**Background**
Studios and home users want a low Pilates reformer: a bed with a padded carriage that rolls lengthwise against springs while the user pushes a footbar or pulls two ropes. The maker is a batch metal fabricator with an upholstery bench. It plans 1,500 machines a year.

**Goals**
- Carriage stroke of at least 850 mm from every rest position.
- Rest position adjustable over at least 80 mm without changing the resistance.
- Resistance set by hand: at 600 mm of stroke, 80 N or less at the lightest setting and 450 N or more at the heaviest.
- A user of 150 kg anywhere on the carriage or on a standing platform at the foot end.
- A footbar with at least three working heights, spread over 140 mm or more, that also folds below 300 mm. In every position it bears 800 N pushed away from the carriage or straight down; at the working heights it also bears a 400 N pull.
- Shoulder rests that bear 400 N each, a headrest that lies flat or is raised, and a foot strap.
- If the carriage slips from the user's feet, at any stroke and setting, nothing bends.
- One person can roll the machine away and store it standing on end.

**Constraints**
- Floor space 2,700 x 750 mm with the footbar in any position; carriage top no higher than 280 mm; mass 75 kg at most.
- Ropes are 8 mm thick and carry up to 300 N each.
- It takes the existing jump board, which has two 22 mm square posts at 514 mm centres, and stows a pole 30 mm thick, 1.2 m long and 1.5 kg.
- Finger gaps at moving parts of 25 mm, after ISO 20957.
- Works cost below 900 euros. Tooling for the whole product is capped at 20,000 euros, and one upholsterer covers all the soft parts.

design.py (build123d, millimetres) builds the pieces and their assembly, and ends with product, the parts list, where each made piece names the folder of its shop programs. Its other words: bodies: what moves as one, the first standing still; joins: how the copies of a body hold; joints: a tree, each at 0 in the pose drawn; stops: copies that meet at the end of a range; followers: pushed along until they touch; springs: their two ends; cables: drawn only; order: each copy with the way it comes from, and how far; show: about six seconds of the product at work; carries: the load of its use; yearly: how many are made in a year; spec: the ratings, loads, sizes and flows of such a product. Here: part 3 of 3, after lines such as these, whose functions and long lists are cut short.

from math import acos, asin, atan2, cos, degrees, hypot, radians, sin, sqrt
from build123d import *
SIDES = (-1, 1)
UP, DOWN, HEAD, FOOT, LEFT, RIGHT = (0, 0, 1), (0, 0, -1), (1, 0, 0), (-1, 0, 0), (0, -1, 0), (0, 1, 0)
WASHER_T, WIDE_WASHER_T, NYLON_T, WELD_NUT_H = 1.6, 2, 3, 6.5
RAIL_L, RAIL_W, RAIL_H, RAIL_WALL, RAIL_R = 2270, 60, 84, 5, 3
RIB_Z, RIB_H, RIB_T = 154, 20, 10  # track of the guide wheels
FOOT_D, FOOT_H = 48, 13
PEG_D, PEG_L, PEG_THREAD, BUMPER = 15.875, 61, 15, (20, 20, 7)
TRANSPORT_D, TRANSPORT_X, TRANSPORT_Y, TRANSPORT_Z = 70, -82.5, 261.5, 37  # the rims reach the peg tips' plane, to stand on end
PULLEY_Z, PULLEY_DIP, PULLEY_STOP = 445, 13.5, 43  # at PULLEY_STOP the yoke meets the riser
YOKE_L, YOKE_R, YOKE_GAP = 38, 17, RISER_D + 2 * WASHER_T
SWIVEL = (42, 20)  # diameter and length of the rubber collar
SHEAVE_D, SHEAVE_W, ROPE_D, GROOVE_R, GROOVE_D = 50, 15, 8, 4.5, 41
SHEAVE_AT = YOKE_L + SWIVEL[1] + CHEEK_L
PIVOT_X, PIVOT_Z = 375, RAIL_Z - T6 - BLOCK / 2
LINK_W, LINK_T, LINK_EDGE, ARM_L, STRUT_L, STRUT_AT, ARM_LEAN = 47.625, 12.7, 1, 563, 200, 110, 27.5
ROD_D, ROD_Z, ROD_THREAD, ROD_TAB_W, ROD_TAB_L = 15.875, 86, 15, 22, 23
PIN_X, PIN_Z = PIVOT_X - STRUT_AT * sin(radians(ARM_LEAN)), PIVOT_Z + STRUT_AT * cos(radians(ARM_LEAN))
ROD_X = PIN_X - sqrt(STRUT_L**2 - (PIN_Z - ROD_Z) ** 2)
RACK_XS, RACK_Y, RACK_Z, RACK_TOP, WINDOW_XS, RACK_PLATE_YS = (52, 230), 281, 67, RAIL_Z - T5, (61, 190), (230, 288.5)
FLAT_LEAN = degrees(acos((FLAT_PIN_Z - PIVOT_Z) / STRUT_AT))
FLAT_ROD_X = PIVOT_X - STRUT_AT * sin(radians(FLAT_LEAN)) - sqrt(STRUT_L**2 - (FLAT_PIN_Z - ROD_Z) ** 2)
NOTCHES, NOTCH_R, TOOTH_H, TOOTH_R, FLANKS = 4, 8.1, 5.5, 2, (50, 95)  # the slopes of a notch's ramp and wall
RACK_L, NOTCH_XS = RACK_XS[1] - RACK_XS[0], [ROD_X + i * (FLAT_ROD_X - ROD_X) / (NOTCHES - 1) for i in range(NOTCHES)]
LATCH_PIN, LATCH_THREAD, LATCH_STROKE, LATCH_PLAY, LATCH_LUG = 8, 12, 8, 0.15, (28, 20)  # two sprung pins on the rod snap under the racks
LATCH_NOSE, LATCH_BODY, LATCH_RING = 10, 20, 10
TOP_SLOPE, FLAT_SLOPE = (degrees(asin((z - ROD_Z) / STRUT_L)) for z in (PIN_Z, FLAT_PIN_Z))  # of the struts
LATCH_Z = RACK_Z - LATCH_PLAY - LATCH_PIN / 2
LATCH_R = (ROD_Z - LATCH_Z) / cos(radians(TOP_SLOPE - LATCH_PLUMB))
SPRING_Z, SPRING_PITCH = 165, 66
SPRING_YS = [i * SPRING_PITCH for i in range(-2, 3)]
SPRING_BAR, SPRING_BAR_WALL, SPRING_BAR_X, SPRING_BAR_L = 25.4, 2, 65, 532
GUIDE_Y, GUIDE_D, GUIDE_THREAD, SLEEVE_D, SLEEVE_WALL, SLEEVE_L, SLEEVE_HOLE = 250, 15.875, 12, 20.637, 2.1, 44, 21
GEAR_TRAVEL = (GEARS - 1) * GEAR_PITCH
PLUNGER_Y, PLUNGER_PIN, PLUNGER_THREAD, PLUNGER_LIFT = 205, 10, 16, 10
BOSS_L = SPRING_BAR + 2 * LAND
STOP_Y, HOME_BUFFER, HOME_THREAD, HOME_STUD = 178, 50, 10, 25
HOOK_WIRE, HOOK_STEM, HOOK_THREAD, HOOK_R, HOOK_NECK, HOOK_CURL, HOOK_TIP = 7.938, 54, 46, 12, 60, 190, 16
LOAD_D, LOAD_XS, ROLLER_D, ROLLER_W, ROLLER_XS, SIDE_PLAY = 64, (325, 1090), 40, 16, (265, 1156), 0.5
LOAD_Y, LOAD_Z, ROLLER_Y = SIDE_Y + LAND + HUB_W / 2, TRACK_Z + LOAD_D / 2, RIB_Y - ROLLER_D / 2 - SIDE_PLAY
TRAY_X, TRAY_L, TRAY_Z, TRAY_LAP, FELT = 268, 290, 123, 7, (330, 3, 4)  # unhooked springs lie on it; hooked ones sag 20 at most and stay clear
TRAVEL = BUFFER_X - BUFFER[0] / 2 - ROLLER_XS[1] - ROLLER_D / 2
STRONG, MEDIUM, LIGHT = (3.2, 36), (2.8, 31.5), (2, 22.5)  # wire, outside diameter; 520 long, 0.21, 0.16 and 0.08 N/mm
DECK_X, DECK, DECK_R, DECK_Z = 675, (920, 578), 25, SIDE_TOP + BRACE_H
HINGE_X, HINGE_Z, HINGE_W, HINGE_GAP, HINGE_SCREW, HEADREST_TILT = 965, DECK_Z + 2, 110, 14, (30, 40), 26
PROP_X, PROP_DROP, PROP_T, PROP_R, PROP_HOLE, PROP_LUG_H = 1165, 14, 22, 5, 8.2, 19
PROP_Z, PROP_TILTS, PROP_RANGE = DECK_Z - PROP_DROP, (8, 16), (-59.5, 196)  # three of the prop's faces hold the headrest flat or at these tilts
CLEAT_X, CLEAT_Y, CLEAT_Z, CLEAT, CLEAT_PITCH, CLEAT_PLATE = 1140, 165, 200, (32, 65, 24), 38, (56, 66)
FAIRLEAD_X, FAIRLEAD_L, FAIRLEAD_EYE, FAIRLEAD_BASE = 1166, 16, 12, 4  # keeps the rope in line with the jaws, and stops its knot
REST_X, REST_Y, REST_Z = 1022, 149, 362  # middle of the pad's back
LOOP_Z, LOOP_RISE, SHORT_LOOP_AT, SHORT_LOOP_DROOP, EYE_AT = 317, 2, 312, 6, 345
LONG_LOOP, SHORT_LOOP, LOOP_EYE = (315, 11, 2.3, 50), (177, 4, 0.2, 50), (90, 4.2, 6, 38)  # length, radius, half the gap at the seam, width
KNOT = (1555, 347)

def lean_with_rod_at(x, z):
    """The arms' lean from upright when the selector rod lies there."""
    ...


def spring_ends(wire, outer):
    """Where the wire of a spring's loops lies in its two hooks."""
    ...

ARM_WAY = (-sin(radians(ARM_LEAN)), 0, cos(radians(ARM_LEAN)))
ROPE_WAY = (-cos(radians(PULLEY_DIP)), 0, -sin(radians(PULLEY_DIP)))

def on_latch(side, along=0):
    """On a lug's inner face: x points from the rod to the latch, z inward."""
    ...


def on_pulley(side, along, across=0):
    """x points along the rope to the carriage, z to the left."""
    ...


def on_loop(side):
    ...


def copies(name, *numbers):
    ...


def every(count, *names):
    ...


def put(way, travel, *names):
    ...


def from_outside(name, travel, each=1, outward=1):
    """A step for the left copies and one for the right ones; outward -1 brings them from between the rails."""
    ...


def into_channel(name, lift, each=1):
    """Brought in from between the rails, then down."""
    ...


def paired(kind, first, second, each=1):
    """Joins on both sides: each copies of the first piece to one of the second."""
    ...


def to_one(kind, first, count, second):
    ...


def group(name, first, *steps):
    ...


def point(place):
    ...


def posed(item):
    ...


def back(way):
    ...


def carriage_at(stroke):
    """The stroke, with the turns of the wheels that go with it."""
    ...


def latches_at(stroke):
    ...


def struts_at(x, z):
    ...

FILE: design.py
def rope(side, n):
    """From its knot through cleat and fairlead and round the sheave to the eye that the hand loop is hitched through."""
    y, pulley, r = side * REST_Y, f"swivel {n}", (GROOVE_D + ROPE_D) / 2
    hub = on_pulley(side, SHEAVE_AT)
    low, turn, high = (point(hub * Pos(x, v, 0)) for x, v in ((0, r), (-r, 0), (0, -r)))
    cleat, eye = Vector(CLEAT_X, side * CLEAT_Y, CLEAT_Z - CLEAT[2] / 2), Vector(KNOT[0], y, KNOT[1])
    tail, lead = cleat + Vector(-45, 0, -30), cleat + Vector(FAIRLEAD_X - CLEAT_X, 0, 0)
    top, bottom = (point(on_loop(side) * Pos(EYE_AT, 0, k * LOOP_EYE[3] / 2)) for k in (1, -1))
    up, down = (Vector(low) - lead).normalized(), (eye - Vector(high)).normalized()
    lines = [
        (2 * ROPE_D, [("carriage", tail, DOWN), ("carriage", tail + Vector(0, 0, -12), DOWN)]),  # stopper knot
        (ROPE_D, [("carriage", tail, UP), ("carriage", cleat, HEAD), ("carriage", lead, up), (pulley, low, up), (pulley, turn, UP), (pulley, high, down), ("carriage", eye, down)]),
        (ROPE_D + 4, [("carriage", eye, -down), ("carriage", eye - down * 90, -down)]),  # whipped splice
        (ROPE_D, [("carriage", eye, FOOT), ("carriage", eye + Vector(-25, 0, 9), FOOT), ("carriage", eye + Vector(-50, 0, -6), DOWN), ("carriage", eye + Vector(-28, 0, -15), HEAD), ("carriage", eye, -down)]),
        (ROPE_D, [("carriage", eye + Vector(-30, 0, -4), FOOT), ("carriage", Vector(top) + (30, 0, -14), FOOT), ("carriage", top, DOWN), ("carriage", bottom, DOWN),
                  ("carriage", Vector(bottom) + (30, 0, 16), HEAD), ("carriage", eye + Vector(-30, 0, -8), HEAD)]),  # hitch
    ]
    return [{"d": d, "finish": "black fabric", "through": [[body, tuple(at), tuple(way)] for body, at, way in through]} for d, through in lines]


# A cord joins the latches' rings, and a pull cord runs on it. One hand pulls that: it draws both pins, then lifts the rod; the other hand swings the bar.
RINGS = [point(on_latch(s, LATCH_R) * Pos(0, 0, LATCH_BODY + 2 + 2 * LATCH_RING)) for s in SIDES]

CORD_X, CORD_R = 140, PEG_D / 2 + 2
CORD_MIDDLE, CORD_KNOT = (CORD_X, 0, LATCH_Z), (CORD_X, 160, 120)

CORD_LOOP = [["spring bar", (CORD_X, STOP_Y + y, SPRING_Z + z), way] for y, z, way in ((-CORD_R, 0, UP), (0, CORD_R, RIGHT), (CORD_R, 0, DOWN))]  # parked over a stop arm
CORDS = [{"d": 2.5, "finish": "black fabric", "through": through} for through in (
    [["latch 1", RINGS[0], RIGHT], ["struts", CORD_MIDDLE, RIGHT], ["latch 2", RINGS[1], RIGHT]],
    [["struts", CORD_MIDDLE, (-1, 2, 0)], ["frame", (75, 155, 72), (0, 3, -1)], ["frame", (75, 183, 56), RIGHT], ["frame", (80, 198, 72), (1, 0, 1)],
     ["spring bar", (130, 190, 102), (0, -3, 2)], ["spring bar", CORD_KNOT, (0, -3, 1)], ["spring bar", (CORD_X, 135, 115), DOWN], ["spring bar", (CORD_X, 145, 103), RIGHT], ["spring bar", CORD_KNOT, UP]],
    [["spring bar", CORD_KNOT, UP], *CORD_LOOP, ["spring bar", CORD_KNOT, (0, -1, -1)]])]


STEEL, STAINLESS, BLACK, VINYL = "mild steel S235", "stainless steel 304", "black paint", "#252527 plastic"
MADE = [
    ("aluminium 6063-T6", "anodised aluminium", "Left rail, Right rail, Rail post"),
    ("aluminium 6061-T6", "anodised aluminium", "Swing arm, Strut"),
    (STEEL, BLACK, "Foot leg, Head leg, Leg cap, Leg sole, Foot cross tube, Head cross tube, End plate, Rail lug, Socket, Peg, Fork arm, "
     "Pole hook, Strap anchor, Riser socket, Riser plug, Pivot block, Footbar tube, Footbar tab, Gear bracket, Index bar, Side tube, Axle sleeve, Cross brace, "
     "Rear brace, Rest block, Cleat plate, Prop lug, Spring holder, Spring tray, Spring anchor, Roller lug, Rest bracket, Rest post"),
    ("structural steel S355", BLACK, "Head seat, Bearer, Wheel collar, Riser, Pivot plate, Arm axle"),
    ("structural steel S355", "chrome", "Rack, Rack plate, Selector rod, Rod tab, Latch lug, Guide rod"),
    (STEEL, "chrome", "Spring bar, Bar sleeve, Hook sleeve, Plunger boss, Stop arm, Spring hook"),
    (STAINLESS, "stainless steel", "Pulley yoke, Pulley cheeks, Sheave spacer"),
    ("free-cutting steel 11SMnPb30", "zinc steel", "Strut pin, Buffer stud"),
    ("spring steel", "nickel", "Strong spring, Medium spring, Light spring"),
    ("acetal (POM)", "light grey plastic", "Sheave"),
    ("rubber NR", "black rubber", "Bumper, End buffer, Pulley collar"),
    ("beech", "beech", "Platform, Headrest prop"),
    ("plywood", "plywood", "Deck board, Headrest board, Rest board"),
    ("foam", "dark grey foam", "Deck foam, Headrest foam, Rest foam, Footbar foam"),
    ("fabric", VINYL, "Deck cover, Headrest cover, Rest cover, Footbar cover"),  # upholstery vinyl on a knitted back
    ("fabric", "black fabric", "Foot strap, Long loop, Short loop, Loop eye"),
    ("felt", "black felt", "Strap pad, Tray felt"),
]
STANDARD = {  # a screw that has no lock nut is set with threadlocker
    "ISO7380 M5x10": "Pole hook screw, Fairlead screw", "ISO7380 M5x30": "Cleat screw",
    "ISO7380 M6x12": "Pivot plate screw, Guide rod screw, Strut screw", "ISO7380 M6x16": "Deck screw, Hinge screw", "ISO7380 M6x25": "Bumper screw", "ISO7380 M6x50": "Buffer screw",
    "ISO7380 M8x12": "Axle screw", "ISO7380 M8x16": "Strap screw, Rod tab screw", "ISO7380 M8x20": "Web screw, Rack bolt, Rack post bolt, Tab screw",
    "ISO7380 M8x35": "Swivel bolt, Sheave bolt", "ISO7380 M8x45": "Fork bolt, Yoke bolt, Prop bolt",
    "ISO7380 M8x70": "Collar bolt", "ISO7380 M8x90": "Post screw",
    "ISO4017 M8x16": "Leg screw", "ISO4017 M8x35": "Guide wheel bolt", "ISO4762 M8x16": "Footbar screw", "ISO4762 M8x20": "Rod screw",
    "TAPPING 4.2x16": "Rest screw", "TAPPING 4.2x19": "Platform screw",
    "ISO7040 M8": "Collar nut, Fork nut, Yoke nut, Swivel nut, Sheave nut, Rack post nut, Anchor nut, Load wheel nut, Guide wheel nut, Prop nut",
    "ISO4035 M8": "Hook nut", "ISO4035 M10": "Foot nut",
    "ISO7089 M8": "Leg washer, Tab washer, Guide wheel washer", "NYLON M8": "Yoke washer, Prop washer", "NYLON M16": "Axle nylon washer, Strut nylon washer",
    "BEARING 6900": "Bearing outer ring, Bearing inner ring",
}


def unit(name, material, finish, grams, *thread):
    """A catalogue part; thread: male, diameter, pitch, from z, to z."""
    threads = [{"male": thread[0], "d": thread[1], "pitch": thread[2], "from": (0, 0, thread[3]), "to": (0, 0, thread[4])}] if thread else []
    return {"bought": name, "material": material, "finish": finish, "grams": grams, "threads": threads}


def wheel_unit(piece, name, finish, grams):
    return {piece: unit(name, "TPU", finish, grams), f"{piece} core": unit(name, "steel", "steel", 9)}


PLUNGER, LATCH = "spring index plunger M16x1.5, 10 mm pin, ball knob", "spring index plunger M12x1.5, 8 mm pin, pull ring"
HINGE = "butt hinge 110 x 100 x 3"
pieces = {name: {"folder": name.lower().replace(" ", "_"), "material": material, "finish": finish} for material, finish, names in MADE for name in names.split(", ")}
pieces |= {name: {"bought": standard} | ({"finish": "zinc steel"} if "screw" in name or "bolt" in name else {}) for standard, names in STANDARD.items() for name in names.split(", ")}
pieces |= {f"{colour} nut": {"bought": "DIN1587 M8", "finish": f"{colour.lower()} paint"} for colour in ("Blue", "Red", "Green")}
pieces |= wheel_unit("Transport wheel", "skate wheel 70 x 24 with two 608 bearings, spacer and speed rings", "#2a2a2e plastic", 95)
pieces |= wheel_unit("Load wheel", "skate wheel 64 x 24 with two 608 bearings, spacer and speed rings", "white plastic", 75)
pieces |= wheel_unit("Guide wheel", "polyurethane roller 40 x 14 with ball bearing, bore 8", "black plastic", 30)
pieces |= {
    "Foot": unit("levelling foot 48, M10", "rubber", "black rubber", 55, True, 10, 1.5, FOOT_H, FOOT_H + 22),
    "Socket knob": unit("star knob 52, M8x20", "PA6", "black plastic", 45, True, 8, 1.25, 0, -20),
    "Load wheel bolt": unit("cap screw ISO 4762 M8x70, class 10.9, plain shank and 28 of thread", "steel", "zinc steel", 33, True, 8, 1.25, -42, -70),
    "Weld nut": unit("weld nut DIN 929 M8", "steel", BLACK, 5, False, 8, 1.25, 0, WELD_NUT_H),
    "Socket bush": unit("ribbed bush for square tube 31.75", "PA6", "black plastic", 8),
    "Riser cap": unit("ribbed end cap for round tube 25.4", "ABS", "chrome", 4),
    "Plunger body": unit(PLUNGER, "steel", "zinc steel", 50, True, PLUNGER_THREAD, 1.5, 0, -BOSS_L),
    "Plunger pin": unit(PLUNGER, "steel", "black plastic", 35),
    "Latch body": unit(LATCH, "steel", "zinc steel", 22, True, LATCH_THREAD, 1.5, 0, -LATCH_NOSE),
    "Latch pin": unit(LATCH, "steel", "stainless steel", 18),
    "Strap buckle": unit("cam buckle, clamp for webbing 25", "zinc", "black paint", 30),
    "Fairlead": unit("bullseye fairlead, eye 12, holes at 38", "PA6", "black plastic", 8),
    "T-nut": unit("pronged T-nut M6", "steel", "zinc steel", 4, False, 6, 1, 1.2, -9),
    "Lock screw": unit("thumb screw M6x16", "steel", "black plastic", 8, True, 6, 1, 0, -16),
    "Cleat": unit("cam cleat for rope to 12 mm, holes at 38", "aluminium", "black paint", 70),
    "Home buffer": unit("rubber buffer 50 x 50 with stud M10x25", "rubber", "black rubber", 150, True, HOME_THREAD, 1.5, 0, -HOME_STUD),
    "Riser pin": unit("grooved pin DIN 1473 6 x 35", "steel", "zinc steel", 7),
    "Axle washer": unit("wide washer ISO 7093 M8", "steel", "zinc steel", 6),
    "Circlip": unit("circlip DIN 472 for a bore of 22", "spring steel", "blackened steel", 1),
    "Fixed hinge leaf": unit(HINGE, "steel", "zinc steel", 110),
    "Moving hinge leaf": unit(HINGE, "steel", "zinc steel", 90),
}
pieces["Riser knob"], pieces["Swivel washer"] = pieces["Socket knob"], pieces["Axle washer"]
pieces["Spring hook"]["threads"] = [{"male": True, "d": 8, "pitch": 1.25, "from": (0, 0, 0), "to": (HOOK_THREAD, 0, 0)}]
for name in ("Foot strap", "Strap pad", "Long loop", "Short loop", "Loop eye", "Circlip"):
    pieces[name]["flexible"] = True

SPRINGS = {copy: spring_ends(*size) for copy, size in
           (("Light spring-1", LIGHT), ("Medium spring-1", MEDIUM), ("Strong spring-1", STRONG), ("Medium spring-2", MEDIUM), ("Light spring-2", LIGHT))}
DOME_NUTS = [*every(2, "Blue nut", "Red nut"), "Green nut-1"]
BOTH = list(zip(SIDES, (1, 2)))
FOUR = [(s, i, 2 * n + i - 1) for s, n in BOTH for i in (0, 1)]  # side, foot or head end, copy
bodies = {
    "frame": ["Left rail-1"],
    "carriage": [*every(1, "Rear brace", "Spring holder", "Spring tray", "Tray felt", "Spring anchor", "Deck board", "Deck foam", "Deck cover", "Fixed hinge leaf", "Prop lug", "Prop bolt", "Prop nut"),
                 *every(2, "Side tube", "Rest block", "Cleat plate", "Cleat", "Fairlead", "Prop washer", "Hinge screw", "Rest bracket", "Rest post", "Lock screw", "Rest board", "Rest foam", "Rest cover"),
                 *every(4, "Axle sleeve", "Load wheel core", "Load wheel bolt", "Load wheel nut", "Roller lug", "Guide wheel core", "Guide wheel bolt", "Guide wheel washer", "Guide wheel nut", "Cleat screw", "Fairlead screw"),
                 *every(3, "Cross brace"), *every(5, "Anchor nut"), *every(8, "Deck screw", "Rest screw"), *every(10, "T-nut"), *copies("Spring hook", *range(6, 11)), *copies("Hook nut", *range(6, 11))],
    "headrest": [*every(1, "Headrest board", "Headrest foam", "Headrest cover", "Moving hinge leaf"), *copies("Hinge screw", 3, 4), *copies("T-nut", 11, 12)],
    "prop": ["Headrest prop-1"],
    "spring bar": ["Spring bar-1", *every(2, "Bar sleeve", "Stop arm", "Home buffer", "Plunger boss", "Plunger body"), *every(5, "Hook sleeve", "Spring hook", "Hook nut"), *DOME_NUTS],
    "footbar": [*every(1, "Footbar tube", "Footbar foam", "Footbar cover"), *every(2, "Swing arm", "Footbar tab", "Footbar screw", "Strut nylon washer", "Strut pin", "Strut screw"), *every(4, "Tab washer", "Tab screw")],
    "struts": ["Selector rod-1", *every(2, "Strut", "Rod tab", "Rod screw", "Rod tab screw", "Latch lug", "Latch body")],
}
ROD_REARMOST = (WINDOW_XS[1] - ROD_D / 2, ROD_Z + TOOTH_H + ROD_D / 2)
joints = [
    {"name": "stroke", "type": "slide", "on": "frame", "moves": "carriage", "at": (DECK_X, 0, LOAD_Z), "axis": HEAD, "range": (0, TRAVEL)},
    {"name": "headrest", "type": "hinge", "on": "carriage", "moves": "headrest", "at": (HINGE_X, 0, HINGE_Z), "axis": LEFT, "range": (0, HEADREST_TILT), "holds_by": ["Headrest prop-1", "Headrest board-1"]},
    {"name": "prop", "type": "hinge", "on": "carriage", "moves": "prop", "at": (PROP_X, 0, PROP_Z), "axis": LEFT, "range": PROP_RANGE, "after": {"headrest": HEADREST_TILT},
     "holds_by": ["Prop washer-2", "Headrest prop-1"]},
    {"name": "gear", "type": "slide", "on": "frame", "moves": "spring bar", "at": (SPRING_BAR_X, GUIDE_Y, SPRING_Z), "axis": HEAD, "range": (0, GEAR_TRAVEL),
     "after": {"stroke": GEAR_TRAVEL, "plunger 1": PLUNGER_LIFT, "plunger 2": PLUNGER_LIFT}, "holds_by": ["Plunger pin-1", "Index bar-1"]},
    {"name": "footbar", "type": "hinge", "on": "frame", "moves": "footbar", "at": (PIVOT_X, 0, PIVOT_Z), "axis": RIGHT, "holds_by": ["Selector rod-1", "Rack-1"],
     "range": (ARM_LEAN - FLAT_LEAN, ARM_LEAN - lean_with_rod_at(*ROD_REARMOST))},
    {"name": "struts", "type": "hinge", "on": "footbar", "moves": "struts", "at": (PIN_X, 0, PIN_Z), "axis": RIGHT, "after": latches_at(LATCH_STROKE), "holds_by": ["Selector rod-1", "Rack-1"],
     "range": (struts_at(*ROD_REARMOST), struts_at(FLAT_ROD_X, ROD_Z))},
]
for s, n in BOTH:
    bodies |= {f"plunger {n}": [f"Plunger pin-{n}"], f"transport wheel {n}": [f"Transport wheel-{n}"], f"sheave {n}": [f"Sheave-{n}", f"Bearing outer ring-{n}", f"Circlip-{n}"],
               f"latch {n}": [f"Latch pin-{n}"], f"hand loop {n}": [f"Long loop-{n}", f"Short loop-{n}", f"Loop eye-{n}"],
               f"pulley {n}": [f"{name}-{n}" for name in ("Pulley yoke", "Pulley collar", "Swivel bolt", "Swivel washer", "Swivel nut")],
               f"swivel {n}": [f"{name}-{n}" for name in ("Pulley cheeks", "Bearing inner ring", "Sheave bolt", "Sheave nut")] + copies("Sheave spacer", 2 * n - 1, 2 * n)}
    joints += [
        {"name": f"plunger {n}", "type": "slide", "on": "spring bar", "moves": f"plunger {n}", "at": (SPRING_BAR_X, s * PLUNGER_Y, SPRING_Z), "axis": UP, "range": (0, PLUNGER_LIFT)},
        {"name": f"latch {n}", "type": "slide", "on": "struts", "moves": f"latch {n}", "at": point(on_latch(s, LATCH_R)), "axis": (0, -s, 0), "range": (0, LATCH_STROKE)},
        {"name": f"transport wheel {n}", "type": "hinge", "on": "frame", "moves": f"transport wheel {n}", "at": (TRANSPORT_X, s * TRANSPORT_Y, TRANSPORT_Z), "axis": RIGHT},
        {"name": f"pulley {n}", "type": "hinge", "on": "frame", "moves": f"pulley {n}", "at": point(on_pulley(s, 0)), "axis": RIGHT, "range": (PULLEY_DIP - PULLEY_STOP, PULLEY_DIP + 180 + PULLEY_STOP),
         "holds_by": [f"Yoke washer-{2 * n}", f"Pulley yoke-{n}"]},
        {"name": f"swivel {n}", "type": "hinge", "on": f"pulley {n}", "moves": f"swivel {n}", "at": point(on_pulley(s, YOKE_L + SWIVEL[1])), "axis": ROPE_WAY,
         "holds_by": [f"Pulley collar-{n}", f"Pulley cheeks-{n}"]},  # the lock nut is run up until the rubber just drags
        {"name": f"sheave {n}", "type": "hinge", "on": f"swivel {n}", "moves": f"sheave {n}", "at": point(on_pulley(s, SHEAVE_AT)), "axis": RIGHT},
        # A hand loop hangs on its rope and is only parked on the post; the hand lifts it off for use
        {"name": f"hand loop {n}", "type": "ball", "on": "carriage", "moves": f"hand loop {n}", "at": point(on_loop(s) * Pos(EYE_AT, 0, 0)), "axis": UP, "slack": True, "holds_by": "load"},
    ]
for s, i, n in FOUR:
    for name, at, axis in (("Load wheel", (LOAD_XS[i], s * LOAD_Y, LOAD_Z), RIGHT), ("Guide wheel", (ROLLER_XS[i], s * ROLLER_Y, RIB_Z), UP)):
        body = f"{name.lower()} {n}"
        bodies[body] = [f"{name}-{n}"]
        joints.append({"name": body, "type": "hinge", "on": "carriage", "moves": body, "at": at, "axis": axis})

# The welds are MIG or TIG; the nuts are projection-welded.
joins = [
    *[[f"Leg sole-{n + 1}", leg, "weld"] for n, leg in enumerate(every(2, "Foot leg", "Head leg"))], *paired("weld", "Leg cap", "Foot leg"), *paired("weld", "Head seat", "Head leg"),
    *[[f"Weld nut-{n + 2}", f"Foot leg-{n}", "weld"] for _, n in BOTH], *[[f"Weld nut-{n + 4}", f"Gear bracket-{(n + 1) // 2}", "weld"] for _, _, n in FOUR],
    *to_one("weld", "Foot leg", 2, "Foot cross tube-1"), *to_one("weld", "Head leg", 2, "Head cross tube-1"), *to_one("weld", "Riser socket", 2, "Head cross tube-1"),
    *paired("weld", "End plate", "Foot leg"), *paired("weld", "Rail lug", "End plate"), *paired("weld", "Socket", "End plate"), *paired("weld", "Weld nut", "Socket"),
    *paired("weld", "Peg", "Socket"), *paired("weld", "Bearer", "Socket"), *paired("weld", "Bearer", "Peg"), *paired("weld", "Fork arm", "Wheel collar"),
    *paired("weld", "Rack", "Rack plate"), *paired("weld", "Riser plug", "Riser"), *paired("weld", "Pivot block", "Pivot plate"), *paired("weld", "Arm axle", "Pivot plate"),
    *to_one("weld", "Footbar tab", 2, "Footbar tube-1"), *to_one("weld", "Rod tab", 2, "Selector rod-1"), *to_one("weld", "Latch lug", 2, "Selector rod-1"),
    *to_one("weld", "Bar sleeve", 2, "Spring bar-1"), *to_one("weld", "Stop arm", 2, "Spring bar-1"), *to_one("weld", "Hook sleeve", 5, "Spring bar-1"),
    *to_one("weld", "Plunger boss", 2, "Spring bar-1"), *paired("weld", "Index bar", "Gear bracket"), ["Prop lug-1", "Rear brace-1", "weld"],
    *[[member, side, "weld"] for member in (*every(3, "Cross brace"), "Rear brace-1", "Spring holder-1", "Spring tray-1", "Spring anchor-1") for side in every(2, "Side tube")],
    ["Spring holder-1", "Cross brace-1", "weld"], ["Spring anchor-1", "Cross brace-3", "weld"], *to_one("weld", "Rest block", 2, "Rear brace-1"), *to_one("weld", "Cleat plate", 2, "Rear brace-1"),
    *paired("weld", "Roller lug", "Side tube", 2), *paired("weld", "Axle sleeve", "Side tube", 2), *paired("weld", "Rest post", "Rest bracket"),
    # The bushes and caps grip by their ribs, the pins by their grooves and the T-nuts by their prongs
    *paired("press", "Socket bush", "Socket"), *paired("press", "Riser cap", "Riser"), *paired("press", "Riser pin", "Riser"), *paired("press", "Bearing outer ring", "Sheave"),
    *paired("press", "Sheave spacer", "Bearing inner ring", 2),
    *to_one("press", "T-nut", 10, "Deck board-1"), *[[t_nut, "Headrest board-1", "press"] for t_nut in copies("T-nut", 11, 12)], *paired("glue", "End buffer", "Buffer stud"),
    # The foam is glued; the covers' hems are stapled to the boards, and the footbar's cover is a sewn sleeve
    *[[f"{pad} {layer}-{n}", f"{pad} board-{n}", "glue"] for pad, n in (("Deck", 1), ("Headrest", 1), ("Rest", 1), ("Rest", 2)) for layer in ("foam", "cover")],
    ["Footbar foam-1", "Footbar tube-1", "glue"], ["Footbar cover-1", "Footbar foam-1", "glue"], ["Tray felt-1", "Spring tray-1", "glue"],
    ["Strap pad-1", "Foot strap-1", "sew"], ["Strap buckle-1", "Foot strap-1", "clamp"],
    *paired("sew", "Short loop", "Long loop"), *paired("sew", "Loop eye", "Long loop"),
]

ROD_LIFT = TOOTH_H + ROD_TAB_W / 2 + 0.4
OVER_TAB = [tuple(Vector(move).rotate(Axis.Y, -TOP_SLOPE)) for move in ((0, 0, -ROD_LIFT), (20, 0, 0))]  # a rack's window, turned in line with the rod's tab

order = [
    group("foot frame", "Foot cross tube-1", *from_outside("Foot leg", 20), put(DOWN, 40, *copies("Weld nut", 3, 4)), put(UP, 20, *every(2, "Leg cap")), put(DOWN, 20, *every(2, "Leg sole")),
          put(FOOT, 20, *every(2, "End plate")), put(HEAD, 60, *every(2, "Rail lug")), put(FOOT, 20, *every(2, "Socket")),
          put(FOOT, 20, *every(2, "Weld nut", "Peg")), put(UP, 40, *every(2, "Bearer"))),
    {"put": ["@foot frame"]},
    put(DOWN, 10, *every(2, "Foot nut")), put(DOWN, 40, *every(2, "Foot")),
    put(UP, 40, "Platform-1"), put(DOWN, 25, *every(4, "Platform screw")), put(UP, 30, *every(2, "Socket bush")),
    put(FOOT, 30, *every(2, "Bumper", "Socket knob")), put(FOOT, 35, *every(2, "Bumper screw")),
    put(LEFT, 80, "Left rail-1"), put(RIGHT, 80, "Right rail-1"), put(UP, 3, *every(4, "Leg washer")), put(UP, 20, *every(4, "Leg screw")), *from_outside("Web screw", 25),
    *[group(f"gear bracket {n}", f"Gear bracket-{n}", put(UP, 60, f"Index bar-{n}", *copies("Weld nut", 2 * n + 3, 2 * n + 4))) for _, n in BOTH],
    group("spring bar", "Spring bar-1", put(HEAD, 50, *every(2, "Bar sleeve", "Stop arm"), *every(5, "Hook sleeve")), put(UP, 40, *every(2, "Plunger boss")),
          put(UP, 60, "Plunger body-1", "Plunger pin-1"), put(UP, 60, "Plunger body-2", "Plunger pin-2"),
          put(HEAD, 10, *every(5, "Hook nut")), put(HEAD, 50, *every(5, "Spring hook")), put(FOOT, 15, *DOME_NUTS),
          put(HEAD, 30, *every(2, "Home buffer")), put(HEAD, 140, *every(2, "Guide rod")),
          put(DOWN, 70, "@gear bracket 1", "@gear bracket 2"), put(FOOT, 15, *copies("Guide rod screw", 1, 2)), put(HEAD, 15, *copies("Guide rod screw", 3, 4))),
    put(HEAD, RAIL_L, "@spring bar"),
    put(DOWN, 20, *every(2, "Pole hook")), {"put": every(4, "Pole hook screw"), "path": [(0, 0, 11), (0, 110, 0)]},
    *[group(f"rack {n}", f"Rack plate-{n}", put(DOWN, 20, f"Rack-{n}")) for _, n in BOTH],
    group("selector", "Selector rod-1", *from_outside("Latch lug", 40), *from_outside("Rod tab", 10),
          *[{"put": [f"@rack {n}"], "turn": {"at": (ROD_X, 0, ROD_Z), "axis": LEFT, "angle": TOP_SLOPE}, "path": [*OVER_TAB, (0, s * 90, 0)]} for s, n in BOTH]),
    put(DOWN, 70, "@selector"),
    {"put": [*every(4, "Rack bolt"), *every(2, "Rack post bolt")], "path": [(0, 0, -21), (-8, 0, 0), (0, 0, -50)]}, *into_channel("Rack post nut", 11),
]
for s, n in BOTH:
    out = (0, s, 0)
    order += [
        group(f"fork {n}", f"Wheel collar-{n}", put(FOOT, 20, f"Fork arm-{n}"), put(FOOT, 60, f"Transport wheel-{n}", f"Transport wheel core-{n}"),
              put(out, 50, f"Fork bolt-{n}"), put(back(out), 20, f"Fork nut-{n}")),
        put(FOOT, 60, f"@fork {n}"), put(LEFT, 75, f"Collar bolt-{n}"), put(RIGHT, 20, f"Collar nut-{n}"),
        group(f"pivot {n}", f"Pivot plate-{n}", put(DOWN, 10, f"Arm axle-{n}"), put(DOWN, 25, f"Pivot block-{n}")), put(DOWN, 20, f"@pivot {n}"),
        group(f"arm {n}", f"Swing arm-{n}", put(back(out), 10, f"Strut nylon washer-{n}"), put(back(out), 10, f"Strut-{n}"), put(back(out), 30, f"Strut pin-{n}"), put(out, 15, f"Strut screw-{n}")),
        group(f"shoulder pad {n}", f"Rest board-{n}", put(FOOT, 20, f"Rest foam-{n}"), put(FOOT, 100, f"Rest cover-{n}")),
        group(f"shoulder rest {n}", f"Rest bracket-{n}", put(UP, 80, f"Rest post-{n}"), put(FOOT, 20, f"@shoulder pad {n}"), put(HEAD, 20, *copies("Rest screw", *range(4 * n - 3, 4 * n + 1)))),
        group(f"hand loop {n}", f"Long loop-{n}", put(DOWN, 80, f"Short loop-{n}"), put(HEAD, 50, f"Loop eye-{n}")),
        group(f"riser {n}", f"Riser-{n}", put(DOWN, 30, f"Riser plug-{n}"), put(UP, 15, f"Riser cap-{n}"), put(LEFT, 40, f"Riser pin-{n}")),
        group(f"bearing {n}", f"Sheave spacer-{2 * n}", put(LEFT, 10, f"Bearing outer ring-{n}", f"Bearing inner ring-{n}"), put(LEFT, 10, f"Sheave spacer-{2 * n - 1}")),
        group(f"sheave {n}", f"Sheave-{n}", put(LEFT, 20, f"@bearing {n}"), put(LEFT, 10, f"Circlip-{n}")),
        group(f"pulley {n}", f"Pulley cheeks-{n}", put(back(ROPE_WAY), 10, f"Pulley collar-{n}"), put(back(ROPE_WAY), 10, f"Pulley yoke-{n}"),
              put(ROPE_WAY, 40, f"Swivel bolt-{n}"), put(back(ROPE_WAY), 15, f"Swivel washer-{n}"), put(back(ROPE_WAY), 15, f"Swivel nut-{n}"),
              put(ROPE_WAY, 60, f"@sheave {n}"), put(LEFT, 40, f"Sheave bolt-{n}"), put(RIGHT, 20, f"Sheave nut-{n}")),
    ]
order += [
    *into_channel("Pivot plate screw", 13, 3),
    *from_outside("Axle nylon washer", 20), put(LEFT, 25, "@arm 1"), put(RIGHT, 25, "@arm 2"), *from_outside("Axle washer", 10), *from_outside("Axle screw", 15),

    *from_outside("Rod screw", 30), *[{"put": [f"Rod tab screw-{n}"], "path": [(0, -s * 16.3, 0), (0, 0, 4), (0, -s * 90, 0)]} for s, n in BOTH],
    *[put((0, -s, 0), 25, f"Latch body-{n}", f"Latch pin-{n}") for s, n in BOTH],
    group("foot strap", "Strap anchor-1", put(UP, 10, "Strap anchor-2", "Strap buckle-1"), {"put": ["Foot strap-1"], "in_place": "threaded"}, put(DOWN, 60, "Strap pad-1")),
    put(DOWN, 70, "@foot strap"), put(HEAD, 20, *every(2, "Strap screw")),
    group("padded bar", "Footbar tube-1", *from_outside("Footbar tab", 10), {"put": ["Footbar foam-1"], "in_place": "wound"}, {"put": ["Footbar cover-1"], "in_place": "wound"}),
    put(ARM_WAY, 130, "@padded bar"), *from_outside("Footbar screw", 30), *from_outside("Tab washer", 10, 2, -1), *from_outside("Tab screw", 25, 2, -1),
    group("subframe", "Spring holder-1", *from_outside("Side tube", 20), put(DOWN, 60, "Spring anchor-1"), put(UP, 20, *every(3, "Cross brace"), "Rear brace-1"),
          put(UP, 10, *every(2, "Rest block")), put(HEAD, 10, *every(2, "Cleat plate"), "Prop lug-1"), *from_outside("Roller lug", 20, 2), *from_outside("Axle sleeve", 35, 2), put(DOWN, 20, "Spring tray-1")),
    group("deck", "Deck board-1", put(UP, 15, *every(10, "T-nut")), put(UP, 20, "Deck foam-1"), put(UP, 45, "Deck cover-1")),
    group("headrest", "Headrest board-1", put(UP, 15, *copies("T-nut", 11, 12)), put(UP, 20, "Headrest foam-1"), put(UP, 45, "Headrest cover-1"),
          put(DOWN, 20, "Fixed hinge leaf-1", "Moving hinge leaf-1"), put(DOWN, 20, *copies("Hinge screw", 3, 4))),
    group("bed", "@deck", put(DOWN, 50, "@headrest"), put(DOWN, 20, *copies("Hinge screw", 1, 2))),
    group("carriage", "@subframe", put(FOOT, TRAY_L + 20, "Tray felt-1"), put(FOOT, 10, *copies("Hook nut", *range(6, 11))), put(FOOT, 45, *copies("Spring hook", *range(6, 11))), put(HEAD, 20, *every(5, "Anchor nut")),
          *[put((0, s, 0), 20, f"Load wheel-{n}", f"Load wheel core-{n}") for s, _, n in FOUR],
          *from_outside("Load wheel bolt", 75, 2), *[{"put": [f"Load wheel nut-{n}"], "path": [(0, -s * 20, 0), (0, 0, -SIDES[i] * 70)]} for s, i, n in FOUR],
          *[put(DOWN, 20, f"Guide wheel-{n}", f"Guide wheel core-{n}") for _, _, n in FOUR], put(DOWN, 40, *every(4, "Guide wheel bolt")), put(UP, 20, *every(4, "Guide wheel washer")),
          put(LEFT, 10, "Prop washer-2"), put(LEFT, 30, "Headrest prop-1"), put(LEFT, 10, "Prop washer-1"), put(LEFT, 50, "Prop bolt-1"), put(RIGHT, 20, "Prop nut-1"),
          put(UP, 45, "@bed"), put(DOWN, 130, *every(8, "Deck screw")), put(DOWN, 20, *every(2, "Cleat", "Fairlead")), put(DOWN, 35, *every(4, "Cleat screw", "Fairlead screw"))),
    put(HEAD, RAIL_L, "@carriage"),
    group("head frame", "Head cross tube-1", *from_outside("Head leg", 20), put(UP, 20, *every(2, "Head seat", "Riser socket")), put(DOWN, 20, *copies("Leg sole", 3, 4)),
          put(DOWN, 10, *copies("Foot nut", 3, 4)), put(DOWN, 40, *copies("Foot", 3, 4))),
    put(HEAD, 80, "@head frame"), put(UP, 3, *copies("Leg washer", 5, 6)), put(UP, 20, *copies("Leg screw", 5, 6)), put(UP, 85, *every(2, "Rail post")), put(UP, 105, *every(2, "Post screw")),
    # With the rails fixed, the guide wheels are set at the narrowest place; a spanner reaches them past the ends of the side tubes
    *[{"put": [f"Guide wheel nut-{n}"], "path": [(0, 0, 13), (SIDES[i] * 35, 0, 0), (0, -s * 50, 0)]} for s, i, n in FOUR],
    *[step for s, n in BOTH for step in (group(f"buffer {n}", f"Buffer stud-{n}", put((0, -s, 0), 45, f"End buffer-{n}")), put((0, -s, 0), 60, f"@buffer {n}"))], *from_outside("Buffer screw", 60, outward=-1),
    put(UP, 80, "@riser 1", "@riser 2"), put(DOWN, 25, *every(2, "Riser knob")),
    put(LEFT, 10, *copies("Yoke washer", 1, 3)), put(RIGHT, 10, *copies("Yoke washer", 2, 4)), put(ROPE_WAY, 50, "@pulley 1", "@pulley 2"),
    put(LEFT, 50, *every(2, "Yoke bolt")), put(RIGHT, 20, *every(2, "Yoke nut")),
    put(UP, 70, "@shoulder rest 1", "@shoulder rest 2"), put(UP, 40, *every(2, "Lock screw")), put(UP, 110, "@hand loop 1", "@hand loop 2"),
    put(UP, 20, *SPRINGS),  # each is fed through the spring holder, hooked to the anchor and stretched to the bar
]

product = {"name": "Pilates reformer", "yearly": 1500, "pieces": pieces} | posed({
    "bodies": bodies,
    "joins": joins,
    "joints": joints,
    "stops": [
        {"joint": "stroke", "at": 0, "between": ["Spring holder-1", "Home buffer-1"]},
        {"joint": "stroke", "at": TRAVEL, "between": ["Guide wheel-2", "End buffer-1"]},
        {"joint": "gear", "at": 0, "between": ["Bar sleeve-1", "Gear bracket-1"]},
        {"joint": "gear", "at": GEAR_TRAVEL, "between": ["Bar sleeve-1", "Gear bracket-1"]},
        {"joint": "footbar", "at": ARM_LEAN - FLAT_LEAN, "between": ["Strut pin-1", "Pivot plate-1"]},
    ],
    "followers": [{"joint": "footbar", "between": ["Selector rod-1", "Rack-1", "Rack-2"], "toward": -1}],
    "springs": [{"copy": copy, "from": ["spring bar", (start, y, SPRING_Z)], "to": ["carriage", (end, y, SPRING_Z)]} for (copy, (start, end)), y in zip(SPRINGS.items(), SPRING_YS)],
    "cables": [*rope(-1, 1), *rope(1, 2), *CORDS],
    "order": order,
    "carries": [{"on": ["Deck cover-1"], "newtons": 1500}, {"on": ["Platform-1"], "newtons": 1500}],
    "spec": {"size": [660, 2400, 620], "grams": 68000, "work": [{"drive": "stroke", "by": "foot", "out": "stroke", "travel": TRAVEL}],
             "loads": [*({"on": "Footbar cover-1", "newtons": newtons, "way": way} for newtons, way in ((800, FOOT), (800, DOWN), (400, HEAD))),
                       {"on": "Rest cover-1", "newtons": 400, "way": HEAD}, {"on": "Sheave-1", "newtons": 600, "way": ROPE_WAY}]},
    "show": [{"move": move, "seconds": seconds} for move, seconds in ((carriage_at(560), 1.5), (carriage_at(0), 1.5), (latches_at(LATCH_STROKE), 0.3),
                                                                      ({"struts": struts_at(NOTCH_XS[2], ROD_Z)}, 1.2), ({"struts": 0}, 1.2), (latches_at(0), 0.3))],
})
